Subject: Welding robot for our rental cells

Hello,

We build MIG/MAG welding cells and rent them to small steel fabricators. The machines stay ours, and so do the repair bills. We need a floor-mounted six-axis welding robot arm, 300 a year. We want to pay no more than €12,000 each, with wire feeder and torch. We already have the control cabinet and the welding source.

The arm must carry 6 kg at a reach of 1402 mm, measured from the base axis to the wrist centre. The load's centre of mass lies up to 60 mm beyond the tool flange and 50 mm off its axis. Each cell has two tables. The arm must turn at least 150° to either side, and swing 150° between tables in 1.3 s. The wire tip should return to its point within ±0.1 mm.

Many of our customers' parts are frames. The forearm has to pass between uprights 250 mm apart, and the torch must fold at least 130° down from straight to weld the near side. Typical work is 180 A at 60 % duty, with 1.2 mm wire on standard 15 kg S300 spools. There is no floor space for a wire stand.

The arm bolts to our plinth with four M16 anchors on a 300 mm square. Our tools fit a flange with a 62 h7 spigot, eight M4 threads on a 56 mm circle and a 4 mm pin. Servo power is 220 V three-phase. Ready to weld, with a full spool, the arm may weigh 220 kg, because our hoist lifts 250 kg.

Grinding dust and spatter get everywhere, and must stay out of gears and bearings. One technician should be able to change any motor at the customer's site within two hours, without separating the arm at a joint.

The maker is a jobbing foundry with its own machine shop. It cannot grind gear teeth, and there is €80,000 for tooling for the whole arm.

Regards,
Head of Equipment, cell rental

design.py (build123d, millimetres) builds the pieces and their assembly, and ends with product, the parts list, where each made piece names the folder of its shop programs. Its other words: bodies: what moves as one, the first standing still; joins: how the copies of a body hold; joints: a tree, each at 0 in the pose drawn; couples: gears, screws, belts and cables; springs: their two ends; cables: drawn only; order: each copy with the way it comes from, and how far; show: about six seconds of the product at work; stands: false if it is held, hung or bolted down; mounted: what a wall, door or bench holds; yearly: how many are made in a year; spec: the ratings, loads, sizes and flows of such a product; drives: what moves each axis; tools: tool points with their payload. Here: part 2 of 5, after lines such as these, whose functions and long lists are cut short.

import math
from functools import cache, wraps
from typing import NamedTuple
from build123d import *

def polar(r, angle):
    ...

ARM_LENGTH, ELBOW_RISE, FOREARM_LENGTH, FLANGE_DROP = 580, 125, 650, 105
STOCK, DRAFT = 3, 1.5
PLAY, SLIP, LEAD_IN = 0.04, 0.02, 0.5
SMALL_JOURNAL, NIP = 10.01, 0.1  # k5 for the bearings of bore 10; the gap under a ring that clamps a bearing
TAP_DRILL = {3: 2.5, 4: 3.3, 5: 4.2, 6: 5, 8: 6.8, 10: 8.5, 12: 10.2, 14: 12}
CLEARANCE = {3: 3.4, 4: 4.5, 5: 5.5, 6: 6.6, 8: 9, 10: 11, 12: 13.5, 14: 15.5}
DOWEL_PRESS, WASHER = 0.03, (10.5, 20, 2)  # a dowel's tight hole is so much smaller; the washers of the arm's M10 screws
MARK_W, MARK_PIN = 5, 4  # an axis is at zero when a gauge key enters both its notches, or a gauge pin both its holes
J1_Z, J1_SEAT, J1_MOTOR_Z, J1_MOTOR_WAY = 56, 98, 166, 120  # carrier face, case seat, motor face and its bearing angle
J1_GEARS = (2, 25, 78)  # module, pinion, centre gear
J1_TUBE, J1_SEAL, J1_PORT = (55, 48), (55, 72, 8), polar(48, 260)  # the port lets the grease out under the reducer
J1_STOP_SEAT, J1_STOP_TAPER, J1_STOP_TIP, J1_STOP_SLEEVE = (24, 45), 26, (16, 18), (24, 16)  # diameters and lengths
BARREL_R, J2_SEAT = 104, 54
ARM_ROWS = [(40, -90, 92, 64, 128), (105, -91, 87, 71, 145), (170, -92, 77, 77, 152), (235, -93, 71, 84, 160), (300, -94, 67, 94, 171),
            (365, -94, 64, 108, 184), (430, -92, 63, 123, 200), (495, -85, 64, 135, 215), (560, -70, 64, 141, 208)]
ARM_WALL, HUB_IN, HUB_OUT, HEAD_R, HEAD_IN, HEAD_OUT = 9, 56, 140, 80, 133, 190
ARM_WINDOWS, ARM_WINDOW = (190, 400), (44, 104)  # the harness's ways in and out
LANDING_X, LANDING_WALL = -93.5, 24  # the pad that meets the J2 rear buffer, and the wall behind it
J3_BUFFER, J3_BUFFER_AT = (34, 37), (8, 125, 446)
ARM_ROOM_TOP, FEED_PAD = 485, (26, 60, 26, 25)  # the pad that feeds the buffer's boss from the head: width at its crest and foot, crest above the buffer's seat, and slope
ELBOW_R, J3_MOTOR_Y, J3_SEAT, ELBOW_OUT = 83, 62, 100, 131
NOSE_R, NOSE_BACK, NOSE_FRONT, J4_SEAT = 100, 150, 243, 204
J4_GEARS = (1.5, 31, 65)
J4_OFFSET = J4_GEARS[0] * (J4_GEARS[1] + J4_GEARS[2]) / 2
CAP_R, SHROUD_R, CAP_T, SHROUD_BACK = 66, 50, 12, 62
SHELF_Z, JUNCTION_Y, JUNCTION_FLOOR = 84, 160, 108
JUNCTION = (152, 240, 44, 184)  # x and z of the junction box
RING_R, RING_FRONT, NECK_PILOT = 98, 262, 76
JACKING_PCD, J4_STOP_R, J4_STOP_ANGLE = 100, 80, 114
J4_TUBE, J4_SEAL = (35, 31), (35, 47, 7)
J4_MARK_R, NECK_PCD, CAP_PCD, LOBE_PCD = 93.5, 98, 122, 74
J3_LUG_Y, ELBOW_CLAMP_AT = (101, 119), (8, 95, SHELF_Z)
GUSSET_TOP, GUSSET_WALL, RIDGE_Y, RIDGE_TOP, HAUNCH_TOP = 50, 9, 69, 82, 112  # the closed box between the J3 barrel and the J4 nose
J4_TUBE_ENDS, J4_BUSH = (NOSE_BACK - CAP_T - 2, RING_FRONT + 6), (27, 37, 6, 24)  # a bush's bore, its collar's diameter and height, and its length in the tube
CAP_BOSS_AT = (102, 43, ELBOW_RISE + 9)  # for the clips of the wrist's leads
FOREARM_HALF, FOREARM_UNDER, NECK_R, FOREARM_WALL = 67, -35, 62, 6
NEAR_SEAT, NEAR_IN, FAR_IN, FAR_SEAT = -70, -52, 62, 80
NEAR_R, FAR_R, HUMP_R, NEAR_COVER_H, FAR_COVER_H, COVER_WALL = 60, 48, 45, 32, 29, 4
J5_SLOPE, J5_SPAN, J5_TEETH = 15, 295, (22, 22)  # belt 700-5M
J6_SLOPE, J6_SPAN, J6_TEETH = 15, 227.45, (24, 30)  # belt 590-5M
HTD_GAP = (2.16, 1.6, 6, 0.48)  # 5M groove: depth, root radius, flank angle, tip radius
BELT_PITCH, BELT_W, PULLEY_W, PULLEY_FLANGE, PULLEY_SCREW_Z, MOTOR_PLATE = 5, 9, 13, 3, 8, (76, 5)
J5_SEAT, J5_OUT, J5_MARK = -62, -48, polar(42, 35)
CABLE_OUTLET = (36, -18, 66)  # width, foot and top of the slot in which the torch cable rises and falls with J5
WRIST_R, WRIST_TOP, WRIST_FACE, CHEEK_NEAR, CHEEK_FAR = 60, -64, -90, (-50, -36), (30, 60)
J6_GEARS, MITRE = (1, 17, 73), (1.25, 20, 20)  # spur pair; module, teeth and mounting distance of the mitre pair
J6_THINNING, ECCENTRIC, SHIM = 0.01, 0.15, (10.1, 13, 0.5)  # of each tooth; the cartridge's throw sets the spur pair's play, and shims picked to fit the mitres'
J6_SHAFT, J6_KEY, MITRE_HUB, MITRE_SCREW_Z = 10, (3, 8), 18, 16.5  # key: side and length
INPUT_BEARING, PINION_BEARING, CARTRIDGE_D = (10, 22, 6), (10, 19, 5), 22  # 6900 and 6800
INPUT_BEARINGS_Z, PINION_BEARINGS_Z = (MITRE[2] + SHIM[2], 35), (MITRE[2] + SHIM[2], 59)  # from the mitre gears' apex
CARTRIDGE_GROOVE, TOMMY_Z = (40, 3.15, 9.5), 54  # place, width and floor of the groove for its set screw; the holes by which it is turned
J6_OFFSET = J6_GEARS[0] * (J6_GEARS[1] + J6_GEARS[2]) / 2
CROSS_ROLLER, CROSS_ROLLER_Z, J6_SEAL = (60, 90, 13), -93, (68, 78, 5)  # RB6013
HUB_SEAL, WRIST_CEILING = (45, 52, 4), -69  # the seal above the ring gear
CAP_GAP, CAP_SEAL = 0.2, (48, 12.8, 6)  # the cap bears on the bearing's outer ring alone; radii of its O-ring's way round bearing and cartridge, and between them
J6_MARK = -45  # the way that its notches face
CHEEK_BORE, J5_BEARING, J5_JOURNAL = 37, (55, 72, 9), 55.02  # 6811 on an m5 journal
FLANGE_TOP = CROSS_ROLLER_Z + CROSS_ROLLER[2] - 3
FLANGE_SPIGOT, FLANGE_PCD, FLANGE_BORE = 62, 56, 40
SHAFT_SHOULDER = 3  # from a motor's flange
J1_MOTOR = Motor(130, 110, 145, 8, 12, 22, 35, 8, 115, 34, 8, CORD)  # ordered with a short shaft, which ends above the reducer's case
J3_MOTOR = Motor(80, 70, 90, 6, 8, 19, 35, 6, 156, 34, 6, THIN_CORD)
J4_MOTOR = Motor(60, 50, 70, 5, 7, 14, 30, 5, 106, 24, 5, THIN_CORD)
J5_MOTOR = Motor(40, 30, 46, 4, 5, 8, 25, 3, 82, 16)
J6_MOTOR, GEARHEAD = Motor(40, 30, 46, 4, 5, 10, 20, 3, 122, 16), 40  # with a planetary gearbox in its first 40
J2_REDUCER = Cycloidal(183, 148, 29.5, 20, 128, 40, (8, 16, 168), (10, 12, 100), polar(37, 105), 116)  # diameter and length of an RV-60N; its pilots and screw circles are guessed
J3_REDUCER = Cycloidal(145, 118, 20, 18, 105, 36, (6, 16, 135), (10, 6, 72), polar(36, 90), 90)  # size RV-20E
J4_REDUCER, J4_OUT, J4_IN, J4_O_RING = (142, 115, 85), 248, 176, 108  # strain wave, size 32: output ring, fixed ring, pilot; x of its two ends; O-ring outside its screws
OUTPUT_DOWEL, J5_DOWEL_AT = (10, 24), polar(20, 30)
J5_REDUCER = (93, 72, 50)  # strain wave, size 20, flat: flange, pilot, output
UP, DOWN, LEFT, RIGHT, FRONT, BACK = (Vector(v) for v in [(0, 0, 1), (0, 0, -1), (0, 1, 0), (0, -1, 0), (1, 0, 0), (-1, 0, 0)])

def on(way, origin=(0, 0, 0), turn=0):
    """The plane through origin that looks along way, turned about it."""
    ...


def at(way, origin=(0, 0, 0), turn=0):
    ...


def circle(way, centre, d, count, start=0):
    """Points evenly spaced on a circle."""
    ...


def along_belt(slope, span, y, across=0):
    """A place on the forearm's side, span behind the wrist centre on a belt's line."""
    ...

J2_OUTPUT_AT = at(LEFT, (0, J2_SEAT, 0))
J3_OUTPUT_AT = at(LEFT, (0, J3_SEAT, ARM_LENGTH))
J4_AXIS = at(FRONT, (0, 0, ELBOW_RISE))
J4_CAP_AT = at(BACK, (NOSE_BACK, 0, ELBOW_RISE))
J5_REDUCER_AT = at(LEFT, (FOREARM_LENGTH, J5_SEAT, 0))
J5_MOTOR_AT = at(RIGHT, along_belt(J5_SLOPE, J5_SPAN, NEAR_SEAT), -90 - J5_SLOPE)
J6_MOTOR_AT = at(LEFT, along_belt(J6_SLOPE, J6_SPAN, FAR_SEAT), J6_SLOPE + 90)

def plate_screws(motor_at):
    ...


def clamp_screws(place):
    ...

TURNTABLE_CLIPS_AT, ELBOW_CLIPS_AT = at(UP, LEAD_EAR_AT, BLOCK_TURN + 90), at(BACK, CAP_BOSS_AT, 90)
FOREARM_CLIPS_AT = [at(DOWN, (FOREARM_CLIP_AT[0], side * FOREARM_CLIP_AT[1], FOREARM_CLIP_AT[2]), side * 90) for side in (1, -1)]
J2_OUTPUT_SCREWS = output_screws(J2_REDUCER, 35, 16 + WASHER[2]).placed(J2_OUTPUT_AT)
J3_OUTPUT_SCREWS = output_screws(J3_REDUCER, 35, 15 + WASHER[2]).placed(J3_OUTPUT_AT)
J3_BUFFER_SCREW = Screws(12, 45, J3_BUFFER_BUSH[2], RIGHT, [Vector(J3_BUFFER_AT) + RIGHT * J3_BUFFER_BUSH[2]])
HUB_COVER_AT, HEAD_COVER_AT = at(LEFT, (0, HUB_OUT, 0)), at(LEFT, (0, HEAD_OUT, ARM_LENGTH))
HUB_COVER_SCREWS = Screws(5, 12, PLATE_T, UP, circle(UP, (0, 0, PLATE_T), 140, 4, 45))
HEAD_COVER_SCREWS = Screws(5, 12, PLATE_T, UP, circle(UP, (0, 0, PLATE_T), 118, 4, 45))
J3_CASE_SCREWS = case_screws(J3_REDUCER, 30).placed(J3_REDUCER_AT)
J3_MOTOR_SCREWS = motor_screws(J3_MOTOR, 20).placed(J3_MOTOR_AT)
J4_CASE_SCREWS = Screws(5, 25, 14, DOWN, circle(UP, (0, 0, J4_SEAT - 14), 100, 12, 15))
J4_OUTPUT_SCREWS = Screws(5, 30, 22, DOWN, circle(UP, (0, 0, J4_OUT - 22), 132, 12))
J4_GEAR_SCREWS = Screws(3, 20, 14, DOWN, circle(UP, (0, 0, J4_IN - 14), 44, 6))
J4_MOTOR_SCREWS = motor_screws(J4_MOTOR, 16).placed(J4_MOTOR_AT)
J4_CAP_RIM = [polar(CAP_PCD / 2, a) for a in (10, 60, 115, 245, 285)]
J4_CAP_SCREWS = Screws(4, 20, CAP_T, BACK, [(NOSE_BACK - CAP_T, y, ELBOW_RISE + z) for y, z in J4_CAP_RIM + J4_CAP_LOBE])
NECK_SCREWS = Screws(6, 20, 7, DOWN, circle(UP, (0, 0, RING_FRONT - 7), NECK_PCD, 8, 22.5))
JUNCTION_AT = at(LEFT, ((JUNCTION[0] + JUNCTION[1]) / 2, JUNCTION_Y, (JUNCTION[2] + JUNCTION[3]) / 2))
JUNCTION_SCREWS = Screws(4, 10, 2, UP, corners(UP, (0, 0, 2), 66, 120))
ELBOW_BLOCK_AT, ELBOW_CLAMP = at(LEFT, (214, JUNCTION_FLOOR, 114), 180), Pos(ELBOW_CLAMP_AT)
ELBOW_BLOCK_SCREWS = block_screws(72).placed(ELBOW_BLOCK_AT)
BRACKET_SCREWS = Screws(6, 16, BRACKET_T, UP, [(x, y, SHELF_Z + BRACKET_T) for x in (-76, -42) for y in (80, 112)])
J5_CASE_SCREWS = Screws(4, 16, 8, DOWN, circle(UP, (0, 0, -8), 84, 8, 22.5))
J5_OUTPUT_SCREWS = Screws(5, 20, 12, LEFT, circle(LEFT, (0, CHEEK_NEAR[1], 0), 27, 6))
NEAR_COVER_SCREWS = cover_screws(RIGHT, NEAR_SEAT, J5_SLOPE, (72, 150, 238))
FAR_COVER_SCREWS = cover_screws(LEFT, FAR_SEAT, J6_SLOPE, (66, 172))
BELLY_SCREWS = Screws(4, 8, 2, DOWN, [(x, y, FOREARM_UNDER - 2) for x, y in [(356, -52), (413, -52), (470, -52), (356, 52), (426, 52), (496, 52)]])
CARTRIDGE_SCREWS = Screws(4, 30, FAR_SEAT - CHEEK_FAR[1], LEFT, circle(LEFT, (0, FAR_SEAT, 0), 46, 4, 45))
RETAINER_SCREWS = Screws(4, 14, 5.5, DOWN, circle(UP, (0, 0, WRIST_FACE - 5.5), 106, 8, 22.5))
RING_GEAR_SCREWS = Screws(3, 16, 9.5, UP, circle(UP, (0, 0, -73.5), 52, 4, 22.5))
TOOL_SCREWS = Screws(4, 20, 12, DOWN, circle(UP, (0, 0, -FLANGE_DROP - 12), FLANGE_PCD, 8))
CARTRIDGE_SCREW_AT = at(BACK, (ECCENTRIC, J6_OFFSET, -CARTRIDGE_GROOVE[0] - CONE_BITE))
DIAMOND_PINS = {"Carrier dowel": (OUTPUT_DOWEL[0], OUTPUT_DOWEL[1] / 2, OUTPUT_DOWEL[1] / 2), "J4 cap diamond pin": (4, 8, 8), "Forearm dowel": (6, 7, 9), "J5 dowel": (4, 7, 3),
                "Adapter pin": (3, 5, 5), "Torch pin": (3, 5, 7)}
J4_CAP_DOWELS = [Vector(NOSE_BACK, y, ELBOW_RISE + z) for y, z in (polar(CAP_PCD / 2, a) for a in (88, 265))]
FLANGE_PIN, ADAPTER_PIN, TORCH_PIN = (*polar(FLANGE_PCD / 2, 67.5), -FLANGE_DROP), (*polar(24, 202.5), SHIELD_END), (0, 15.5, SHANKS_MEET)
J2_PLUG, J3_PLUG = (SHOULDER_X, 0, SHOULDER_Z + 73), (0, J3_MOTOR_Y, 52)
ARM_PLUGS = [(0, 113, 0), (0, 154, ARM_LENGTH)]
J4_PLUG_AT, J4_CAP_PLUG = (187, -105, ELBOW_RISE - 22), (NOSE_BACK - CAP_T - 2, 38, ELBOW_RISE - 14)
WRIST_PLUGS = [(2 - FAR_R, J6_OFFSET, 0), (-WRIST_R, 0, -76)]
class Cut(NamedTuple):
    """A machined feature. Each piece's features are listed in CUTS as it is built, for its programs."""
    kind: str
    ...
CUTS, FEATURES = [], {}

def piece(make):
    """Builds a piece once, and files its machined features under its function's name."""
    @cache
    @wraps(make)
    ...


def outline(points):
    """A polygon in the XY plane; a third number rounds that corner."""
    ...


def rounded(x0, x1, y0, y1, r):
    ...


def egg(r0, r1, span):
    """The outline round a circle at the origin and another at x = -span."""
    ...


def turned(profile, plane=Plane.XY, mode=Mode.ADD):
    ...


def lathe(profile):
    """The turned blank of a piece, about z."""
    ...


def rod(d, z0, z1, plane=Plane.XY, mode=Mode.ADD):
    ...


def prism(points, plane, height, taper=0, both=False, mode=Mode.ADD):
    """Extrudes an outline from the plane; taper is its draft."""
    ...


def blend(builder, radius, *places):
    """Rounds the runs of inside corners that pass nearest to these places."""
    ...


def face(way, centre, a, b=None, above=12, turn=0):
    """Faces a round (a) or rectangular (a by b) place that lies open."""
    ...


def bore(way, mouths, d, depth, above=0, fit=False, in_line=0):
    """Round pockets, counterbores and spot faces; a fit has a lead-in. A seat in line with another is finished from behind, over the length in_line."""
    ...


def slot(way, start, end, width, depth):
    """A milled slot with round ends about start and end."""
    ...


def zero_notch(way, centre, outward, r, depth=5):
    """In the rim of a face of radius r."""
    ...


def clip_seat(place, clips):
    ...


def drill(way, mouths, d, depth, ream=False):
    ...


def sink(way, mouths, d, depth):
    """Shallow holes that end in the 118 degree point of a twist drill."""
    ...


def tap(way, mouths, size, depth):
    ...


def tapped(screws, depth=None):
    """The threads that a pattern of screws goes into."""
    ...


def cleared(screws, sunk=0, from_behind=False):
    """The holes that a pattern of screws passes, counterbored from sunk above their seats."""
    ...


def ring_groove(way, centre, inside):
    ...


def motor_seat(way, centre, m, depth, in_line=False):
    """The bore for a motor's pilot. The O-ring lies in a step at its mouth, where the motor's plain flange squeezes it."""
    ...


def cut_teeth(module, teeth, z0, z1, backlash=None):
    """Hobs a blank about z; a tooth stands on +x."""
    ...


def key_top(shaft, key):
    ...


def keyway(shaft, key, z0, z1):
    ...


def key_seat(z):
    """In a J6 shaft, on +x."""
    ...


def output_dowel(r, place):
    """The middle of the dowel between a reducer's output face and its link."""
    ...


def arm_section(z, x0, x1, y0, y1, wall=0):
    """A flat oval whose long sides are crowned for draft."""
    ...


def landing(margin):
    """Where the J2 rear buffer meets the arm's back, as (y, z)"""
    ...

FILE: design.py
@cache
def upper_arm_skin():
    with BuildPart() as hub:
        turned([(0, HUB_IN - 8), (BARREL_R, HUB_IN - 8), (BARREL_R, 112, 20), (80, HUB_OUT + 2), (80, HUB_OUT + 8), (0, HUB_OUT + 8)], on(LEFT))
        prism(rounded(HUB_IN - 5.5, HUB_OUT + 5, -130, 130, 6), Plane.YZ, 120, DRAFT, both=True, mode=Mode.INTERSECT)
    with BuildPart() as head:
        turned([(0, HEAD_IN - 8), (HEAD_R, HEAD_IN - 8), (HEAD_R, HEAD_OUT - 12, 15), (68, HEAD_OUT + 2), (68, HEAD_OUT + 8), (0, HEAD_OUT + 8)], on(LEFT, (0, 0, ARM_LENGTH)))
        prism(rounded(HEAD_IN - 5, HEAD_OUT + 5, ARM_LENGTH - 100, ARM_LENGTH + 100, 6), Plane.YZ, 100, DRAFT, both=True, mode=Mode.INTERSECT)
    with BuildPart() as skin:
        add(Solid.make_loft([arm_section(*row) for row in ARM_ROWS]))
        # the beam steps down to the head's cover
        prism([(HEAD_OUT - 6, 517), (228, 490), (228, 600), (HEAD_OUT - 6, 600)], Plane.YZ, 100, -DRAFT, both=True, mode=Mode.SUBTRACT)
        add([hub.part, head.part])
        turned([(0, 0), (26, 0), (20, 18), (0, 18)], on(RIGHT, Vector(J3_BUFFER_AT) + LEFT * 12))
        blend(skin, 6, (41, 137, 73), J3_BUFFER_AT)
        prism(landing(1), on(FRONT, (LANDING_X, 0, 0)), 20, -DRAFT)
    return skin.part


@cache
def upper_arm_rooms():
    """The beam's hollow with its two windows, and the recesses of hub and head"""
    with BuildPart() as beam:
        add(Solid.make_loft([arm_section(*row, ARM_WALL) for row in ARM_ROWS]))
        split(bisect_by=Plane.XY.offset(112), keep=Keep.TOP)
        split(bisect_by=Plane.XY.offset(ARM_ROOM_TOP), keep=Keep.BOTTOM)
        prism([(-100, 100), (LANDING_X + LANDING_WALL, 100), (LANDING_X + LANDING_WALL, 150), (-100, 230)], Plane.XZ, 200, both=True, mode=Mode.SUBTRACT)
        turned([(0, -30), (32, -30), (32, 8), (15, 29), (0, 29)], on(LEFT, J3_BUFFER_AT), Mode.SUBTRACT)
        crest, foot, height, slope = FEED_PAD
        prism([(-foot / 2, -20), (foot / 2, -20), (foot / 2, 0), (crest / 2, height, 6), (-crest / 2, height, 6), (-foot / 2, 0)],
              Plane(Pos(J3_BUFFER_AT) * Rot(-slope, 0, 0)), 60, mode=Mode.SUBTRACT)
        for z, y in zip(ARM_WINDOWS, (130, 168)):
            with BuildSketch(on(LEFT, (0, y, z))):
                SlotOverall(ARM_WINDOW[1], ARM_WINDOW[0], rotation=90)
            extrude(amount=45)
    with BuildPart() as hub:
        turned([(0, 40), (90, 40), (90, 87, 6), (0, 87)], on(LEFT))
        turned([(0, ARM_PLUGS[0][1]), (62, ARM_PLUGS[0][1], 3), (63, 155), (0, 155)], on(LEFT))
    with BuildPart() as head:
        turned([(0, ARM_PLUGS[1][1]), (50, ARM_PLUGS[1][1], 3), (51, 205), (0, 205)], on(LEFT, (0, 0, ARM_LENGTH)))
    return beam.part, *hub.solids(), head.part


@cache
def upper_arm_casting():
    return upper_arm_skin() - list(upper_arm_rooms())


KNOCK_OUTS = [circle(LEFT, (0, J2_SEAT + J2_REDUCER.face, 0), 56, 3, 30), circle(LEFT, (0, J3_SEAT + J3_REDUCER.face, ARM_LENGTH), 72, 3, 30)]  # tapped to jack the reducers off, and plugged


@piece
def make_upper_arm():
    hub_seat, head_seat = J2_SEAT + J2_REDUCER.face, J3_SEAT + J3_REDUCER.face
    with BuildPart() as arm:
        add(upper_arm_casting())
        face(RIGHT, (0, HUB_IN, 0), 2 * BARREL_R + 6)
        bore(RIGHT, [(0, HUB_IN, 0)], J2_REDUCER.outside + 4, hub_seat - 3 - HUB_IN)
        bore(RIGHT, [(0, hub_seat - 3, 0)], J2_REDUCER.output, 3, fit=True)
        bore(RIGHT, [(0, HEAD_IN, ARM_LENGTH)], 2 * ELBOW_R + 6, 0, above=8)
        bore(RIGHT, [(0, HEAD_IN, ARM_LENGTH)], J3_REDUCER.output, head_seat - HEAD_IN, fit=True)
        bore(RIGHT, [J3_BUFFER_AT], 50, 0, above=8)
        tapped(J3_BUFFER_SCREW)
        for reducer, place in [(J2_REDUCER, J2_OUTPUT_AT), (J3_REDUCER, J3_OUTPUT_AT)]:
            drill(RIGHT, [output_dowel(reducer, place).position], OUTPUT_DOWEL[0], OUTPUT_DOWEL[1] / 2 + 1, ream=True)
            ring_groove(RIGHT, (place * Pos(0, 0, reducer.face)).position, reducer.o_ring)
        zero_notch(RIGHT, (0, HUB_IN, 0), FRONT, BARREL_R)
        zero_notch(RIGHT, (0, HEAD_IN, ARM_LENGTH), BACK, HEAD_R)
        for holes in KNOCK_OUTS:
            tap(RIGHT, holes, 8, 22)
        bore(LEFT, [(0, HUB_OUT, 0)], 166, 0, above=12)
        tapped(HUB_COVER_SCREWS.placed(HUB_COVER_AT))
        bore(LEFT, [(0, HEAD_OUT, ARM_LENGTH)], 142, 0, above=12)
        for pattern, plug in zip((J2_OUTPUT_SCREWS, J3_OUTPUT_SCREWS), ARM_PLUGS):
            bore(LEFT, pattern.under(WASHER[2]).seats, WASHER[1] + 1, 0, above=6)
            cleared(pattern.under(WASHER[2]))
            tap(LEFT, [plug], 8, 22)
        tapped(HEAD_COVER_SCREWS.placed(HEAD_COVER_AT))
    return arm.part


GUSSET_UNDER = Plane(Pos(80, 0, -14) * Rot(0, -20, 0))
GUSSET_PLAN = [(20, 64), (76, 64), (240, -58), (240, 106), (84, 122), (20, 125)]


@cache
def elbow_skin():
    nose = Plane(J4_AXIS)
    with BuildPart() as barrel:
        turned([(0, NOSE_BACK + 4), (NOSE_R, NOSE_BACK + 4, 14), (NOSE_R, NOSE_FRONT + 8), (0, NOSE_FRONT + 8)], nose)
        sections = [Wire.make_circle(r, on(FRONT, (x, y, ELBOW_RISE))) for x, y, r in [(NOSE_BACK - 2, -J4_OFFSET, SHROUD_R + 0.5), (200, -66, 46), (238, -52, 36)]]
        add(Solid.make_loft(sections))
        blend(barrel, 8, (225, -98, ELBOW_RISE))
        prism(egg(CAP_R, SHROUD_R + 1, J4_OFFSET), nose.offset(NOSE_BACK - 8), 24)
        prism(rounded(NOSE_BACK - 6, NOSE_FRONT + 6, 10, 240, 6), Plane.XZ, 130, DRAFT, both=True, mode=Mode.INTERSECT)
    with BuildPart() as gusset:
        prism(GUSSET_PLAN, Plane.XY.offset(-40), 120)
        prism([(20, -40), (70, -40), (81, -13.6, 25), (241, -14 + 161 * math.tan(math.radians(20))), (241, 75), (160, 75), (146, GUSSET_TOP, 12), (20, GUSSET_TOP)], Plane.XZ, 140, both=True, mode=Mode.INTERSECT)
    # beside the J4 cap the gusset rises to a ridge, which sweeps up into the nose
    with BuildPart() as ridge:
        prism(GUSSET_PLAN, Plane.XY.offset(30), 100)
        profile = [(40, 40), (160, 40), (160, HAUNCH_TOP), (152, HAUNCH_TOP), (132, RIDGE_TOP, 40), (40, RIDGE_TOP)]
        prism(profile, Plane.XZ, 130, both=True, mode=Mode.INTERSECT)
        prism([(RIDGE_Y - 8, 30), (130, 30), (130, 130), (RIDGE_Y, 130), (RIDGE_Y, GUSSET_TOP, 5), (RIDGE_Y - 8, GUSSET_TOP)], Plane.YZ, 170, mode=Mode.INTERSECT)
    with BuildPart() as skin:
        add([barrel.part, gusset.part, ridge.part])
        turned([(0, J3_MOTOR_Y - STOCK), (ELBOW_R + 1, J3_MOTOR_Y - STOCK, 5), (ELBOW_R - 1, ELBOW_OUT + STOCK), (0, ELBOW_OUT + STOCK)], on(LEFT))
        # the feeder's shelf, on a rib that ends in the lug of the J3 stop
        top = SHELF_Z + STOCK + 2
        prism([(-94, 70, 4), (-64, 70, 6), (-50, 56), (56, 54), (56, top, 4), (-94, top, 4)], on(RIGHT, (0, 126, 0)), 62)
        prism([(-60, 14), (-135, 31, 5), (-135, 48, 5), (-90, 76), (-20, 76)], on(RIGHT, (0, J3_LUG_Y[1], 0)), J3_LUG_Y[1] - J3_LUG_Y[0])
        prism(rounded(*JUNCTION[:2], -JUNCTION[3], -JUNCTION[2], 10), on(LEFT, (0, 40, 0)), JUNCTION_Y + STOCK - 40, DRAFT)
    return skin.part


@cache
def elbow_rooms():
    """The J4 gear case, the J3 barrel, the junction box, the gusset's hollow and the grooves between its ribs"""
    with BuildPart() as nose:
        turned([(67, 210), (68, 166, 6), (86, 166, 8), (87, 210)], Plane(J4_AXIS))
        rod(88, 150, 196, on(FRONT, (0, -J4_OFFSET, ELBOW_RISE)), Mode.SUBTRACT)
        turned([(0, 130), (56, 130), (56, 187), (39, 187), (39, J4_SEAT + STOCK), (88, J4_SEAT + STOCK), (89, 265), (0, 265)], Plane(J4_AXIS))
        for side in (-1, 1):
            rod(24, 226, 265, Plane(J4_AXIS * Pos(polar(J4_STOP_R + 7, 90 + side * J4_STOP_ANGLE))), Mode.SUBTRACT)  # lugs of the J4 stop
        turned([(0, 130), (30, 130), (29, 187, 4), (0, 187)], on(FRONT, (0, -J4_OFFSET, ELBOW_RISE)))
    with BuildPart() as barrel:
        turned([(0, 45), (31, 45), (31, 74), (37, 76), (37, 80), (55, 83), (55, J3_SEAT + STOCK), (71, J3_SEAT + STOCK), (71, 145), (0, 145)], on(LEFT))
    with BuildPart() as box:
        x0, x1, z0, z1 = JUNCTION
        prism(rounded(x0 + 10, x1 - 10, -z1 + 18, -z0 - 18, 8), on(LEFT, (0, JUNCTION_FLOOR - 2, 0)), 60)
        for p in ELBOW_BLOCK_SCREWS.mouths():
            rod(16, -3, STOCK, on(LEFT, p), Mode.SUBTRACT)
        prism(rounded(112, 152, z0 + 22, z1 - 21, 8), on(FRONT, (x0 - 10, 0, 0)), 30)
    with BuildPart() as hollow:
        prism([(92, 68, 5), (144, 29, 5), (144, 105, 5), (92, 111, 5)], Plane.XY.offset(-20), 110)
        low, high, step = GUSSET_TOP - GUSSET_WALL, RIDGE_TOP - GUSSET_WALL, RIDGE_Y + GUSSET_WALL
        prism([(0, -20), (130, -20), (130, high), (step, high, 5), (step, low, 8), (0, low)], Plane.YZ, 160, mode=Mode.INTERSECT)
        split(bisect_by=GUSSET_UNDER.offset(19), keep=Keep.TOP)
        rod(28, 100, 130, on(LEFT, (116, 0, 47)))  # the core's print leaves by the outer wall
    with BuildPart() as grooves:
        for y0, y1, end in [(70, 22, 106), (91, 45, 120), (110, 72, 134)]:
            prism([(14, y0 - 5, 4), (end, y1 - 8, 6), (end, y1 + 8, 6), (14, y0 + 5, 4)], GUSSET_UNDER.offset(-5), 16)
    return nose.part, barrel.part, box.part, hollow.part, grooves.part


@cache
def elbow_casting():
    return elbow_skin() - list(elbow_rooms())

@piece
def make_elbow_housing():
    nose = Vector(0, 0, ELBOW_RISE)
    with BuildPart() as housing:
        add(elbow_casting())
        face(LEFT, (0, ELBOW_OUT, 0), 2 * ELBOW_R + 6)
        bore(LEFT, [(0, ELBOW_OUT, 0)], J3_REDUCER.outside + 3, ELBOW_OUT - J3_SEAT)
        bore(LEFT, [(0, J3_SEAT, 0)], J3_REDUCER.pilot, J3_REDUCER.behind + 1, fit=True)
        tapped(J3_CASE_SCREWS)
        zero_notch(LEFT, (0, ELBOW_OUT, 0), BACK, ELBOW_R - 1)
        face(LEFT, JUNCTION_AT.position, 100, 150)
        tapped(JUNCTION_SCREWS.placed(JUNCTION_AT))
        bore(LEFT, ELBOW_BLOCK_SCREWS.mouths(), 18, 0, above=5)
        tapped(ELBOW_BLOCK_SCREWS)
        bore(RIGHT, [(0, J3_MOTOR_Y, 0)], 124, 0, above=6)
        motor_seat(RIGHT, (0, J3_MOTOR_Y, 0), J3_MOTOR, 14, in_line=True)
        tapped(J3_MOTOR_SCREWS)
        tap(RIGHT, [J3_PLUG], 8, 20)
        bore(RIGHT, [J4_PLUG_AT], 17, 0, above=12)
        tap(RIGHT, [J4_PLUG_AT], 10, 14)
        face(UP, (-19, 95, SHELF_Z), 160, 72)
        tapped(BRACKET_SCREWS, 16)
        tapped(clamp_screws(ELBOW_CLAMP))
        face(FRONT, (NOSE_FRONT, 30, ELBOW_RISE), 280, 210)
        bore(FRONT, [nose + FRONT * J4_SEAT], 120, 0, above=6)
        bore(FRONT, [nose + FRONT * J4_SEAT], J4_REDUCER[2], 18, fit=True)
        drill(FRONT, J4_CASE_SCREWS.placed(J4_AXIS).mouths() + circle(FRONT, nose + FRONT * J4_SEAT, JACKING_PCD, 4), CLEARANCE[5], 18)  # four more to drive the reducer out
        drill(FRONT, [(NOSE_FRONT, J4_MARK_R, ELBOW_RISE)], MARK_PIN, 10, ream=True)  # zero of J4
        face(BACK, nose + FRONT * NOSE_BACK, 2 * CAP_R + 2)
        face(BACK, (NOSE_BACK, -J4_OFFSET, ELBOW_RISE), 110, 2 * CAP_R + 2)
        bore(BACK, J4_CASE_SCREWS.placed(J4_AXIS).seats, 10, 0, above=5)
        tapped(J4_CAP_SCREWS)
        drill(BACK, J4_CAP_DOWELS, 4 - DOWEL_PRESS, 9.5, ream=True)
    return housing.part


@cache
def j4_cap_casting():
    """Closes the J4 gear case, carries the J4 motor and shrouds it. Its joint face lies on z = 0, and z points to the rear."""
    shroud = NOSE_BACK - SHROUD_BACK
    with BuildPart() as cap:
        prism(egg(CAP_R, SHROUD_R + 1, J4_OFFSET), Plane.XY.offset(-STOCK), CAP_T + STOCK + 2, DRAFT)
        turned([(0, 0), (SHROUD_R + 0.5, 0), (SHROUD_R - 2, shroud, 2.5), (44, shroud), (42, CAP_T + 2), (0, CAP_T + 2)], on(UP, (-J4_OFFSET, 0, 0)))
        blend(cap, 4, (0, 0, CAP_T))
        x, y, height = Plane(J4_CAP_AT).to_local_coords(Vector(CAP_BOSS_AT))
        turned([(0, CAP_T), (13, CAP_T), (13, CAP_T + 2), (9.5, CAP_T + 2, 3), (8, height + STOCK), (0, height + STOCK)], on(UP, (x, y, 0)))
    return cap.part


@piece
def make_j4_cap():
    with BuildPart() as cap:
        add(j4_cap_casting())
        face(DOWN, (-29, 0, 0), 200, 140)
        bore(DOWN, [(0, 0, 0)], J4_SEAL[1], J4_SEAL[2], fit=True)
        bore(DOWN, [(0, 0, J4_SEAL[2])], J4_TUBE[0] + 3, 9)
        motor = J4_MOTOR_SCREWS.within(J4_CAP_AT)
        tap(DOWN, [(p.X, p.Y, 0) for p in motor.seats], motor.size, CAP_T + 4)
        bore(UP, [(-J4_OFFSET, 0, CAP_T)], 83, 0, above=4)
        motor_seat(UP, (-J4_OFFSET, 0, CAP_T), J4_MOTOR, CAP_T + 1)
        clip_seat(J4_CAP_AT.inverse() * ELBOW_CLIPS_AT, 2)
        rim, local = J4_CAP_SCREWS.within(J4_CAP_AT), Plane(J4_CAP_AT).to_local_coords
        cleared(rim, from_behind=True)
        bore(UP, rim.seats[:len(J4_CAP_RIM)], 8, 0, above=4)
        drill(UP, [local(p) + UP * (CAP_T + 2) for p in J4_CAP_DOWELS], 4, CAP_T + 3.5, ream=True)
        tap(UP, [local(Vector(J4_CAP_PLUG))], 8, CAP_T + 4.5)
        # a notch in the shroud's rim, low on its outer side
        slot(UP, *[Vector(polar(SHROUD_R + a, 135)) + Vector(-J4_OFFSET, 0, NOSE_BACK - SHROUD_BACK) for a in (6, -9)], 12, 14)
    return cap.part


def belt_outline(slope, span, nose_r, grown=0, level_top=False):
    """A belt cover from the side, as (x, z): a straight run with round ends."""
    middle = along_belt(slope, span / 2, 0)
    with BuildSketch() as side:
        with Locations((middle.X, middle.Z)):
            SlotCenterToCenter(span, 2 * (HUMP_R + grown), rotation=-slope)
        with Locations((FOREARM_LENGTH, 0)):
            Circle(nose_r + grown)
        if level_top:
            with Locations((FOREARM_LENGTH - 70, 0)):
                Rectangle(70, nose_r + grown, align=Align.MIN)
        fillet([v for v in side.vertices() if 580 < v.X < FOREARM_LENGTH - 4], 40 - grown)
    return side.face()


NEAR_SHAPE, FAR_SHAPE = (J5_SLOPE, J5_SPAN, NEAR_R), (J6_SLOPE, J6_SPAN, FAR_R)
# The fork's root and its near prong stand back from the wrist, which folds 150 degrees down
FORK_GAP = [(488, NEAR_IN, 5), (730, NEAR_IN), (730, FAR_IN), (526, FAR_IN, 4), (512, 44, 20)]
PRONG_RELIEF = [(510, -50), (510, -40), (572, -4, 6), (592, -10, 6), (605, -50)]
BELLY = [(343, -60, 6), (482, -60, 4), (482, -47, 4), (508, 46, 15), (519, 60, 2), (343, 60, 6)]


def mirrored_z(shape):
    """An (x, z) outline for a plane that looks left, whose second axis points down."""
    return -shape.mirror(Plane.XZ) if shape.mirror(Plane.XZ).normal_at().Z < 0 else shape.mirror(Plane.XZ)


@cache
def forearm_skin():
    under = FOREARM_UNDER + 2
    with BuildPart() as neck:
        turned([(0, RING_FRONT - 8), (NECK_R, RING_FRONT - 8), (NECK_R, 284, 60), (76, 345), (0, 345)], on(FRONT))
        prism([(RING_FRONT - 5, -70), (276, -70), (343, under), (350, under), (350, 90), (RING_FRONT - 5, 90)], Plane.XZ, FOREARM_HALF, DRAFT, both=True, mode=Mode.INTERSECT)
    with BuildPart() as beam:
        prism([(343, under), (640, under), (640, 30), (594, 66, 60), (316, 141, 50), (316, 30)], Plane.XZ, FOREARM_HALF, DRAFT, both=True)
    with BuildPart() as skin:
        add([neck.part, beam.part])
        blend(skin, 3, (316, 0, 69))
        prism(belt_outline(*NEAR_SHAPE, 1, True), on(RIGHT, (0, NEAR_IN + 8, 0)), NEAR_IN + 8 - NEAR_SEAT + STOCK, DRAFT)
        prism(mirrored_z(belt_outline(*FAR_SHAPE, 1)), on(LEFT, (0, FAR_IN - 8, 0)), FAR_SEAT + STOCK - FAR_IN + 8, DRAFT)
        prism(BELLY, Plane.XY.offset(FOREARM_UNDER - STOCK), 10)
        prism(FORK_GAP, Plane.XY.offset(-100), 220, mode=Mode.SUBTRACT)
        prism(PRONG_RELIEF, Plane.XZ, WRIST_R + 2.5, mode=Mode.SUBTRACT)
    return skin.part


@cache
def forearm_room():
    """The hollow, open at the neck, the belly, the two motor windows and the torch cable's outlet"""
    inside = FOREARM_HALF - FOREARM_WALL
    with BuildPart() as room:
        prism([(346, -25, 8), (560, -25), (560, 68), (323, 131, 42), (324, 34)], Plane.XZ, inside, both=True)
        prism([(300, -inside), (478, -inside, 6), (482, -46, 6), (505, 46, 15), (516, inside, 2), (300, inside)], Plane.XY.offset(-50), 220, mode=Mode.INTERSECT)
        with BuildPart():
            turned([(0, 240), (35, 240), (35, 282), (54, 284, 4), (58, 350), (0, 350)], on(FRONT))
            prism([(230, -70), (268, -64), (345, -25), (360, -25), (360, 90), (230, 90)], Plane.XZ, 80, both=True, mode=Mode.INTERSECT)
        prism([(360, -43, 10), (468, -43, 10), (490, 43, 10), (360, 43, 10)], Plane.XY.offset(FOREARM_UNDER - 10), 25)
        for place in FOREARM_CLIPS_AT:
            prism(egg(8, 11, 30), Plane(place).offset(STOCK), -STOCK - 14, mode=Mode.SUBTRACT)
        width, foot, top = CABLE_OUTLET
        prism(rounded(-width / 2, width / 2, foot, top, 16), on(FRONT, (470, 0, 0)), 50)
        for place in (J5_MOTOR_AT, J6_MOTOR_AT):
            prism(rounded(-23, 23, -25, 25, 5), Plane(place).offset(-24), 34)
        rod(J5_REDUCER[1] - 6, -12, 20, on(RIGHT, (FOREARM_LENGTH, J5_SEAT, 0)))
        rod(J5_BEARING[1] - 6, FAR_IN - 2, FAR_SEAT + 10, on(LEFT, (FOREARM_LENGTH, 0, 0)))
    return room.part


@cache
def forearm_casting():
    return forearm_skin() - forearm_room()


@piece
def make_forearm():
    wrist = Vector(FOREARM_LENGTH, 0, 0)
    with BuildPart() as forearm:
        add(forearm_casting())
        face(DOWN, (432, 0, FOREARM_UNDER), 180, 130)
        tapped(BELLY_SCREWS, 14)
        for place in FOREARM_CLIPS_AT:
            clip_seat(place, 1)
        face(RIGHT, (515, NEAR_SEAT, 35), 410, 200)
        bore(RIGHT, [wrist + LEFT * NEAR_SEAT], J5_REDUCER[0] + 1, J5_SEAT - NEAR_SEAT)
        bore(RIGHT, [wrist + LEFT * J5_SEAT], J5_REDUCER[1], NEAR_IN - J5_SEAT + 1, fit=True, in_line=FAR_SEAT - J5_SEAT)
        tapped(J5_CASE_SCREWS.placed(J5_REDUCER_AT), 11.5)
        tapped(NEAR_COVER_SCREWS, 11)
        tapped(plate_screws(J5_MOTOR_AT), 11)
        face(LEFT, (540, FAR_SEAT, 30), 330, 170)
        bore(LEFT, [wrist + LEFT * FAR_SEAT], J5_BEARING[1], FAR_SEAT - FAR_IN + 1, fit=True)
        drill(LEFT, [wrist + Vector(J5_MARK[0], FAR_SEAT, J5_MARK[1])], MARK_PIN, FAR_SEAT - FAR_IN + 1.5, ream=True)  # zero of J5, with the wrist straight
        tapped(FAR_COVER_SCREWS, 11)
        tapped(plate_screws(J6_MOTOR_AT), 11)
        face(BACK, (RING_FRONT, 0, 0), 2 * NECK_R + 6)
        bore(BACK, [(RING_FRONT, 0, 0)], NECK_PILOT, 4, fit=True)
        tapped(NECK_SCREWS.placed(at(FRONT)))
        drill(BACK, [(RING_FRONT, 0, NECK_PCD / 2)], 6, 11, ream=True)
    return forearm.part


def cover_shapes(shape, level_top, way, seat, height, screws):
    """Skin and room of a crowned cover with screw bosses along its walls."""
    plane = on(way, (0, seat, 0))
    seen = (lambda s: s) if way.Y < 0 else mirrored_z
    with BuildPart() as room:
        prism(seen(belt_outline(*shape, -COVER_WALL, level_top)), plane.offset(-2), height - COVER_WALL + 2, 3)
        fillet(room.faces().sort_by(Axis((0, 0, 0), way))[-1].edges(), 12)
        for k, p in enumerate(screws.mouths()):
            outward = Vector(polar(5 if k % 2 else -5, 90 - shape[0]))
            with BuildSketch(on(-way, p + Vector(outward.X, 0, outward.Y) + way * height)):
                SlotCenterToCenter(10, 15, rotation=90 + shape[0] * -way.Y)
            extrude(amount=height + 3, taper=2, mode=Mode.SUBTRACT)
    with BuildPart() as cover:
        prism(seen(belt_outline(*shape, 0.1, level_top)), plane.offset(-2), height + 2, 3)
        fillet(cover.faces().sort_by(Axis((0, 0, 0), way))[-1].edges(), 16)
    return cover.part, room.part


@cache
def near_cover_shapes():
    return cover_shapes(NEAR_SHAPE, True, RIGHT, NEAR_SEAT, NEAR_COVER_H, NEAR_COVER_SCREWS)


@cache
def far_cover_shapes():
    return cover_shapes(FAR_SHAPE, False, LEFT, FAR_SEAT, FAR_COVER_H, FAR_COVER_SCREWS)


@piece
def make_j5_belt_cover():
    skin, room = near_cover_shapes()
    with BuildPart() as cover:
        add(skin)
        add(room, mode=Mode.SUBTRACT)
        face(LEFT, (515, NEAR_SEAT, 35), 410, 200)
        cleared(NEAR_COVER_SCREWS, sunk=NEAR_COVER_H - 11)
    return cover.part


@piece
def make_j6_belt_cover():
    skin, room = far_cover_shapes()
    with BuildPart() as cover:
        add(skin)
        add(room, mode=Mode.SUBTRACT)
        face(RIGHT, (540, FAR_SEAT, 30), 330, 170)
        cleared(FAR_COVER_SCREWS, sunk=FAR_COVER_H - 11)
    return cover.part


@cache
def wrist_skin():
    with BuildPart() as far:
        with BuildSketch(on(RIGHT, (0, CHEEK_FAR[1] + 1, 0))):
            Circle(FAR_R - 2)
            add(outline([(-36, -28), (-17, -74), (17, -74), (36, -28)]))
        extrude(amount=40)
        prism(rounded(0, CHEEK_FAR[1] - 0.5, -100, 60, 2), Plane.YZ, 60, DRAFT, both=True, mode=Mode.INTERSECT)
    with BuildPart() as near:
        with BuildSketch(on(RIGHT, (0, -26, 0))):
            Circle(31)
            add(outline([(-31, 0), (-28, -72), (28, -72), (31, 0)]))
        extrude(amount=30)
        prism(rounded(CHEEK_NEAR[0] + 0.5, 0, -100, 60, 2), Plane.YZ, 60, DRAFT, both=True, mode=Mode.INTERSECT)
    with BuildPart() as skin:
        turned([(0, WRIST_FACE - 8), (WRIST_R, WRIST_FACE - 8), (WRIST_R, WRIST_TOP + 1, 13), (0, WRIST_TOP + 1)])
        prism(rounded(-80, 80, WRIST_FACE - 4, WRIST_TOP, 3), Plane.YZ, 70, DRAFT, both=True, mode=Mode.INTERSECT)
        add([near.part, far.part])
        prism(rounded(CHEEK_NEAR[1] + 2, CHEEK_FAR[0], WRIST_TOP - 0.5, 80, 8), Plane.YZ, 70, -DRAFT, both=True, mode=Mode.SUBTRACT)
        # bosses on the J5 axis
        rod(58, -CHEEK_NEAR[0] - 4, -CHEEK_NEAR[0] + STOCK, on(RIGHT))
        rod(60, CHEEK_FAR[1] - 4, CHEEK_FAR[1] + STOCK, on(LEFT))
        turned([(0, CHEEK_FAR[0] + 3), (31, CHEEK_FAR[0] + 3), (27, CHEEK_FAR[0] - 3), (0, CHEEK_FAR[0] - 3)], on(LEFT))
        blend(skin, 6, (35, 45, -29), (-35, 45, -29))
        blend(skin, 2.5, (28, -40, WRIST_TOP))
        turned([(0, WRIST_TOP - 3), (31, WRIST_TOP - 3), (28, WRIST_TOP + 2), (0, WRIST_TOP + 2)])  # over the hub's seal
    return skin.part


@cache
def wrist_rooms():
    with BuildPart() as ring:
        turned([(0, -110), (36, -110), (36, -73), (20, -73), (20, -55), (0, -55)])
    with BuildPart() as cheek:
        rod(CHEEK_BORE - 6, 20, 75, on(LEFT))
    return ring.part, cheek.part


@cache
def wrist_casting():
    return wrist_skin() - list(wrist_rooms())


@piece
def make_wrist_body():
    with BuildPart() as wrist:
        add(wrist_casting())
        face(DOWN, (0, 0, WRIST_FACE), 2 * WRIST_R + 4)
        bore(DOWN, [(0, 0, WRIST_FACE)], CROSS_ROLLER[1], CROSS_ROLLER_Z + CROSS_ROLLER[2] - WRIST_FACE, fit=True)
        bore(DOWN, [(0, 0, CROSS_ROLLER_Z + CROSS_ROLLER[2])], 78, WRIST_CEILING - CROSS_ROLLER_Z - CROSS_ROLLER[2])
        bore(DOWN, [(0, 0, WRIST_CEILING)], HUB_SEAL[1], HUB_SEAL[2], fit=True)
        bore(DOWN, [(0, 0, WRIST_CEILING + HUB_SEAL[2])], HUB_SEAL[0] + 2, 4)
        # the seat of the pinion's cartridge ends at a shoulder
        drill(DOWN, [(ECCENTRIC, J6_OFFSET, WRIST_FACE)], MITRE_HUB + 1.5, 78)
        bore(DOWN, [(ECCENTRIC, J6_OFFSET, WRIST_FACE)], CARTRIDGE_D, -WRIST_FACE - PINION_BEARINGS_Z[0], fit=True)
        tapped(RETAINER_SCREWS)
        zero_notch(DOWN, (0, 0, WRIST_FACE), Vector(polar(1, J6_MARK)), WRIST_R)
        face(LEFT, (0, CHEEK_FAR[1], 0), 64)
        bore(LEFT, [(0, CHEEK_FAR[1], 0)], CHEEK_BORE, 35, fit=True)
        bore(LEFT, [(0, CHEEK_NEAR[1], 0)], CHEEK_BORE - 1, 0, above=4)
        tapped(CARTRIDGE_SCREWS)
        drill(LEFT, [(0, CHEEK_FAR[1], -TOMMY_Z)], 10, 6)  # a pin turns the cartridge through it
        drill(LEFT, [(J5_MARK[1], CHEEK_FAR[1], -J5_MARK[0])], MARK_PIN, 10, ream=True)  # zero of J5
        face(RIGHT, (0, CHEEK_NEAR[0], 0), 62)
        bore(RIGHT, [(0, CHEEK_NEAR[0], 0)], J5_REDUCER[2], J5_OUT - CHEEK_NEAR[0], fit=True)
        cleared(J5_OUTPUT_SCREWS, from_behind=True)
        pin, shank, _ = DIAMOND_PINS["J5 dowel"]
        drill(RIGHT, [(J5_DOWEL_AT[0], J5_OUT, -J5_DOWEL_AT[1])], pin - DOWEL_PRESS, shank + 0.5, ream=True)  # the pin is pressed in here, which spares the reducer's bearings
        mouth = CARTRIDGE_SCREW_AT.position + BACK * 28
        bore(BACK, [mouth], 9, 0, above=7)
        tap(BACK, [mouth], 5, 19.5)
        for plug, wall in zip(WRIST_PLUGS, (28, 21)):
            tap(BACK, [plug], 6, 9)
            drill(BACK, [plug], TAP_DRILL[6], wall + 1)
    return wrist.part


# Turned pieces and gears, each about z

@piece
def make_j1_cable_tube():
    """Stands in the base's recess under the reducer, and keeps the grease from the harness"""
    outer, inner, top = J1_TUBE[0] / 2, J1_TUBE[1] / 2, J1_MOTOR_Z + 8 - J1_Z
    with BuildPart() as tube:
        lathe([(inner + 2, -4), (39.5, -4), (40 - PLAY / 2, -3.5), (40 - PLAY / 2, 0), (outer, 0), (outer, top - 2), (outer - 1, top), (inner + 1, top), (inner, top - 1), (inner, -2)])
    return tube.part


@piece
def make_j4_cable_tube():
    """Pressed into the J4 ring; it carries the torch cable and the wrist's leads through the reducer"""
    outer, inner, back = J4_TUBE[0] / 2, J4_TUBE[1] / 2, J4_TUBE_ENDS[0]
    seat, end = 20.035, J4_TUBE_ENDS[1] - 3
    with BuildPart() as tube:
        lathe([(inner + 0.5, back), (outer - 0.6, back), (outer, back + 2), (outer, end - 11), (seat - 0.5, end - 11), (seat, end - 10), (seat, end), (23, end),
               (23, end + 2.5), (22.5, end + 3), (inner + 1.5, end + 3), (inner, end + 1.5), (inner, back + 0.5)])
    return tube.part


@piece
def make_j4_tube_bush():
    """One is pressed into each end of the cable tube, from z = 0; they keep the cables off the steel, and bend them over flared mouths"""
    bore_d, collar, height, length = J4_BUSH
    hole, rim, tight = bore_d / 2, collar / 2, J4_TUBE[1] / 2 + 0.045
    with BuildPart() as bush:
        lathe([(rim - 1.5, -height), (rim - 0.5, -height), (rim, 0.5 - height), (rim, 0), (tight, 0), (tight, length - 1.5), (tight - 0.4, length),
               (hole + 0.8, length), (hole + 0.2, length - 1), (hole, length - 3), (hole, 2), (hole + 0.5, -1.5), (hole + 1.8, 1.6 - height)])
    return bush.part


@piece
def make_j1_stop_pin():
    """Of tough steel, and tapered so that it yields along its whole free length; z = 0 is the mouth of its seat"""
    (seat_d, depth), (tip_d, tip_length) = J1_STOP_SEAT, J1_STOP_TIP
    seat, tip, end = seat_d / 2 + DOWEL_PRESS, tip_d / 2, -J1_STOP_TAPER - tip_length
    with BuildPart() as pin:
        lathe([(0, end), (tip - 0.5, end), (tip, end + 1), (tip, -J1_STOP_TAPER), (seat, 0), (seat, depth - 2), (seat - 0.6, depth), (0, depth)])
    return pin.part


END_WASHERS, END_GAP = {8: (9, 28, 3), 5: (5.5, 18, 2)}, 0.5  # ISO 7094; a shaft ends so far short of its washer


def pinion(gears, motor, hub_d, start, teeth_from, end):
    """A motor's keyed pinion. A screw in the shaft's end draws its nose against the shoulder, and a set screw takes up the key's play; z counts from the motor's flange."""
    module, teeth, _ = gears
    tip, hole, nose = module * (teeth + 2) / 2, motor.shaft / 2, 0.75 * motor.shaft + 0.5
    floor, room = motor.reach + END_GAP, END_WASHERS[motor.end_thread][1] / 2 + 1.5
    with BuildPart() as gear:
        lathe([(hole + 0.3, SHAFT_SHOULDER), (nose - 0.3, SHAFT_SHOULDER), (nose, SHAFT_SHOULDER + 0.3), (nose, start), (hub_d / 2 - 0.5, start), (hub_d / 2, start + 0.5), (hub_d / 2, teeth_from),
               (tip - 0.5, teeth_from), (tip, teeth_from + 0.5), (tip, end - 0.5), (tip - 0.5, end), (room + 0.5, end), (room, end - 0.5), (room, floor), (hole, floor), (hole, SHAFT_SHOULDER + 0.3)])
        cut_teeth(module, teeth, teeth_from, end)
        keyway(motor.shaft, motor.key, SHAFT_SHOULDER, floor)
        tap(FRONT, [(hub_d / 2, 0, (start + teeth_from) / 2)], 6, hub_d / 2 - key_top(motor.shaft, motor.key) + 2)
    return gear.part


J1_PINION, J4_PINION = (42, 8, 23, 42), (32, 10, 24, 39)  # hub diameter; z of the hub, the teeth and the end


@piece
def make_j1_pinion():
    return pinion(J1_GEARS, J1_MOTOR, *J1_PINION)


@piece
def make_j4_pinion():
    return pinion(J4_GEARS, J4_MOTOR, *J4_PINION)


@piece
def make_j4_gear():
    """Screwed to the end of the reducer's hollow input shaft"""
    module, _, teeth = J4_GEARS
    tip, back = module * (teeth + 2) / 2, J4_IN - J4_GEAR_SCREWS.grip
    with BuildPart() as gear:
        lathe([(19, back), (tip - 0.5, back), (tip, back + 0.5), (tip, J4_IN - 0.5), (tip - 0.5, J4_IN), (31, J4_IN), (31, J4_IN + 2.5), (30.5, J4_IN + 3),
               (26.5, J4_IN + 3), (26, J4_IN + 2.5), (26, J4_IN), (18.5, J4_IN), (18.5, back + 0.5)])
        cut_teeth(module, teeth, back, J4_IN)
        cleared(J4_GEAR_SCREWS)
    return gear.part


@piece
def make_j4_ring():
    """The black ring between the J4 reducer's output and the forearm."""
    back, web, seat, pilot = J4_OUT - 3, RING_FRONT - NECK_SCREWS.grip, J4_REDUCER[0] / 2, (NECK_PILOT - PLAY) / 2
    with BuildPart() as ring:
        lathe([(20, web + 0.5), (20.5, web), (55.5, web), (55.5, J4_OUT), (seat, J4_OUT), (seat, back + 0.5), (seat + 0.5, back), (RING_R - 1, back), (RING_R, back + 1), (RING_R, back + 9), (RING_R - 3, back + 12), (73, RING_FRONT),
               (pilot, RING_FRONT), (pilot, RING_FRONT + 2.5), (pilot - 0.5, RING_FRONT + 3), (20.5, RING_FRONT + 3), (20, RING_FRONT + 2.5)])
        tapped(J4_OUTPUT_SCREWS, 9.2)
        cleared(NECK_SCREWS)
        drill(DOWN, [(0, J4_STOP_R, back)], 8 - DOWEL_PRESS, 10, ream=True)  # for the stop pin
        drill(DOWN, [(0, NECK_PCD / 2, web)], 6 - DOWEL_PRESS, NECK_SCREWS.grip + 1.5, ream=True)
        drill(DOWN, [(J4_MARK_R, 0, back)], MARK_PIN, 14, ream=True)  # zero of J4
    return ring.part


def pulley_radius(teeth):
    return round(teeth * BELT_PITCH / math.pi / 2 - 0.57, 2)


def tooth_gap(r):
    """The edge of an HTD 5M groove on +x, from rim to rim: a round root, flared flanks and rounded tips."""
    depth, root, flare, tip = HTD_GAP
    centre, along, across = Vector(r - depth + root, 0), Vector(polar(1, flare)), Vector(polar(1, flare + 90))
    foot = centre + across * (root + tip)
    flank_length = math.sqrt(foot.dot(along) ** 2 - foot.length ** 2 + (r - tip) ** 2) - foot.dot(along)
    tip_centre = foot + along * flank_length
    outward = tip_centre.normalized()
    low, high = centre + across * root, tip_centre - across * tip
    side = [Edge.make_line(low, high), Edge.make_three_point_arc(high, tip_centre + (outward - across).normalized() * tip, outward * r)]
    return Wire([Edge.make_three_point_arc(low, (r - depth, 0), (low.X, -low.Y)), *side, *[edge.mirror(Plane.XZ) for edge in side]])


def pulley(teeth, shaft, key):
    """An HTD 5M pulley with one flange, at z = 0"""
    r, hole = pulley_radius(teeth), shaft / 2
    with BuildPart() as wheel:
        lathe([(hole + 0.3, 0), (r + 2.7, 0), (r + 3, 0.3), (r + 3, PULLEY_FLANGE), (r, PULLEY_FLANGE), (r, PULLEY_W - 0.3), (r - 0.3, PULLEY_W), (hole + 0.3, PULLEY_W), (hole, PULLEY_W - 0.3), (hole, 0.3)])
        tap(FRONT, [(r, 0, PULLEY_SCREW_Z)], 4, r - hole + 2)
        keyway(shaft, key, 0, PULLEY_W)
        edge = tooth_gap(r)
        a, b = edge @ 0, edge @ 1
        gap = Face(Wire([*edge.edges(), *Wire.make_polygon([a, a + FRONT, b + FRONT, b], close=False).edges()]))
        with Locations((0, 0, PULLEY_FLANGE)), PolarLocations(0, teeth):
            add(Solid.extrude(gap, UP * PULLEY_W), mode=Mode.SUBTRACT)
        CUTS.append(Cut("grooves", UP, [Vector(r - HTD_GAP[0], 0, PULLEY_FLANGE)], {"count": teeth, "edge": edge}, []))
    return wheel.part


@piece
def make_j5_pulley():
    return pulley(J5_TEETH[0], J5_MOTOR.shaft, J5_MOTOR.key)


@piece
def make_j6_motor_pulley():
    return pulley(J6_TEETH[0], J6_MOTOR.shaft, J6_MOTOR.key)

@piece
def make_j6_shaft_pulley():
    return pulley(J6_TEETH[1], J6_SHAFT, J6_KEY[0])


PULLEY_FAR = FAR_SEAT + 8 - J6_OFFSET  # along the J6 input shaft, from the mitre gears' apex
INPUT_JOURNAL_END, PINION_JOURNAL_END = INPUT_BEARINGS_Z[1] + INPUT_BEARING[2], PINION_BEARINGS_Z[1] + PINION_BEARING[2]
PULLEY_SPACER = (*SHIM[:2], PULLEY_FAR - INPUT_JOURNAL_END)
MITRE_TOE, MITRE_KEY_Z, PULLEY_KEY_Z = 9, 14.5, PULLEY_FAR + PULLEY_W / 2


def mitre_end():
    """A J6 shaft from its end to its first journal."""
    seat, journal, start = (J6_SHAFT - SLIP) / 2, SMALL_JOURNAL / 2, MITRE[2] + SHIM[2]
    return [(0, MITRE_TOE), (seat - 0.4, MITRE_TOE), (seat, MITRE_TOE + 0.4), (seat, start - 0.3), (journal, start)]


@piece
def make_j6_input_shaft():
    """On the J5 axis, from its pulley to the mitre gears; z counts from their apex"""
    end, seat = PULLEY_FAR + PULLEY_W, (J6_SHAFT - SLIP) / 2
    with BuildPart() as shaft:
        lathe([*mitre_end(), (SMALL_JOURNAL / 2, INPUT_JOURNAL_END - 0.3), (seat, INPUT_JOURNAL_END), (seat, end - 0.4), (seat - 0.4, end), (0, end)])
        key_seat(MITRE_KEY_Z)
        key_seat(PULLEY_KEY_Z)
    return shaft.part


@piece
def make_j6_pinion_shaft():
    """Parallel to J6, from the mitre gears to the ring gear; z counts from their apex"""
    module, teeth, _ = J6_GEARS
    tip = module * (teeth + 2) / 2
    with BuildPart() as shaft:
        lathe([*mitre_end(), (SMALL_JOURNAL / 2, PINION_JOURNAL_END), (6.5, PINION_JOURNAL_END), (6.5, 69.5), (tip - 0.3, 69.5), (tip, 69.8), (tip, 78.7), (tip - 0.3, 79), (0, 79)])
        cut_teeth(module, teeth, 69.5, 79, J6_THINNING)
        key_seat(MITRE_KEY_Z)
    return shaft.part


@piece
def make_j6_bearing_sleeve():
    """The cartridge of the pinion shaft's bearings. Its outside is ground off centre, so that turning it sets the spur pair's play"""
    top, end, width = PINION_BEARINGS_Z[0], PINION_JOURNAL_END, PINION_BEARING[2]
    blank, ground, seat = CARTRIDGE_D / 2 + 0.25, (CARTRIDGE_D - SLIP) / 2, PINION_BEARING[1] / 2
    inside = [(seat + 0.2, 0), (seat, 0.2), (seat, width), (seat - 1, width), (seat - 1, width + 1), (6.5, width + 1)]
    start, wide, floor = CARTRIDGE_GROOVE
    with BuildPart() as sleeve:
        lathe([(blank - 0.6, top), (blank, top + 0.6), (blank, end - 0.6), (blank - 0.6, end), *[(r, end - z) for r, z in inside], *[(r, top + z) for r, z in inside[::-1]]])
        turned([(floor, start), (blank, start), (blank, start + wide), (floor, start + wide)], mode=Mode.SUBTRACT)
        for way in (Vector(polar(1, a)) for a in (240, 270, 300)):
            sink(way, [way * blank + UP * TOMMY_Z], 3, 2.7)
        rod(2 * ground, top, end, on(UP, (ECCENTRIC, 0, 0)), Mode.INTERSECT)
    return sleeve.part


@piece
def make_j5_trunnion():
    """Screwed to the wrist's far cheek: outside it runs in the fork, inside it carries the J6 input shaft; z along J5"""
    seat, pilot, journal = CHEEK_FAR[1], (CHEEK_BORE - PLAY) / 2, J5_JOURNAL / 2
    hole, width = INPUT_BEARING[1] / 2, INPUT_BEARING[2]
    inner, outer = (J6_OFFSET + z for z in INPUT_BEARINGS_Z)
    with BuildPart() as trunnion:
        lathe([(15.5, seat - 3), (pilot - 0.5, seat - 3), (pilot, seat - 2.5), (pilot, seat), (journal - 0.5, seat), (journal, seat + 1), (journal, 76), (29.5, 76), (29.5, FAR_SEAT - 0.5),
               (29, FAR_SEAT), (15, FAR_SEAT), (15, outer + width - 0.5), (14.5, outer + width), (hole + 0.3, outer + width), (hole, outer + width - 0.3), (hole, outer), (hole - 1.5, outer),
               (hole - 1.5, inner + width), (hole, inner + width), (hole, inner + 0.3), (hole + 0.3, inner), (15.5, inner)])
        cleared(CARTRIDGE_SCREWS.within(at(LEFT)))
    return trunnion.part


@piece
def make_j6_ring_gear():
    """Its hub clamps the crossed roller bearing's inner ring to the flange"""
    module, _, teeth = J6_GEARS
    tip, hole, top, seat = module * (teeth + 2) / 2, FLANGE_BORE / 2, CROSS_ROLLER_Z + CROSS_ROLLER[2], (CROSS_ROLLER[0] - PLAY) / 2
    with BuildPart() as gear:
        lathe([(hole + 0.3, FLANGE_TOP + NIP), (seat - 0.5, FLANGE_TOP + NIP), (seat, top - 2.5), (seat, top), (33.5, top), (33.5, -78), (tip - 0.3, -78), (tip, -77.7), (tip, -70.3), (tip - 0.3, -70),
               (HUB_SEAL[0] / 2, -70), (HUB_SEAL[0] / 2, WRIST_TOP - 0.7), (HUB_SEAL[0] / 2 - 0.5, WRIST_TOP), (hole + 0.6, WRIST_TOP), (hole, WRIST_TOP - 0.6), (hole, top - 2.6)])
        cut_teeth(module, teeth, -78, -70, J6_THINNING)
        cleared(RING_GEAR_SCREWS, sunk=3.5)
    return gear.part


@piece
def make_tool_flange():
    hole, spigot, seat, top = FLANGE_BORE / 2, FLANGE_SPIGOT / 2 - 0.01, CROSS_ROLLER[0] / 2, FLANGE_TOP
    with BuildPart() as flange:
        lathe([(hole + 0.5, -FLANGE_DROP), (spigot - 0.5, -FLANGE_DROP), (spigot, 0.5 - FLANGE_DROP), (spigot, -100), (33.5, -100), (34, -99), (34, CROSS_ROLLER_Z), (seat, CROSS_ROLLER_Z),
               (seat, top - 0.5), (seat - 0.5, top), (21.5, top), (21.5, top - 2), (hole + 0.3, top - 2), (hole, top - 2.3), (hole, 0.5 - FLANGE_DROP)])
        tapped(RING_GEAR_SCREWS)
        tapped(TOOL_SCREWS, 9.5)
        drill(DOWN, [FLANGE_PIN], 4, 8.5, ream=True)
    return flange.part


@piece
def make_wrist_cable_sleeve():
    """Lines the hollow flange, so that the torch cable does not chafe. Its collar is shut in between flange and ring gear"""
    seat, end, collar = FLANGE_BORE / 2 - 0.1, 1 - FLANGE_DROP, FLANGE_TOP - 1.9
    with BuildPart() as sleeve:
        lathe([(17.5, end), (seat - 0.6, end), (seat, end + 1), (seat, collar), (21.3, collar), (21.3, FLANGE_TOP), (seat, FLANGE_TOP), (seat, WRIST_TOP - 0.4), (seat - 0.4, WRIST_TOP),
               (18.5, WRIST_TOP), (17, WRIST_TOP - 2), (17, end + 0.5)])
    return sleeve.part


def cap_seal_path(z):
    """The way of the cap's O-ring: inside the screws, and out round the mouth of the cartridge's bore."""
    ring, loop, between = CAP_SEAL
    middle, near, far = Vector(0, J6_OFFSET), ring + between, loop + between
    angle = math.degrees(math.acos((near ** 2 + J6_OFFSET ** 2 - far ** 2) / (2 * near * J6_OFFSET)))
    centre = Vector(polar(near, 90 - angle))
    a, b = centre.normalized() * ring, middle + (centre - middle).normalized() * loop
    bend = Edge.make_three_point_arc(a, centre + ((a + b) / 2 - centre).normalized() * between, b)
    arcs = [Edge.make_three_point_arc((-a.X, a.Y), (0, -ring), a), bend, Edge.make_three_point_arc(b, (0, J6_OFFSET + loop), (-b.X, b.Y)), bend.mirror(Plane.YZ)]
    return Wire(arcs).moved(Pos(0, 0, z))
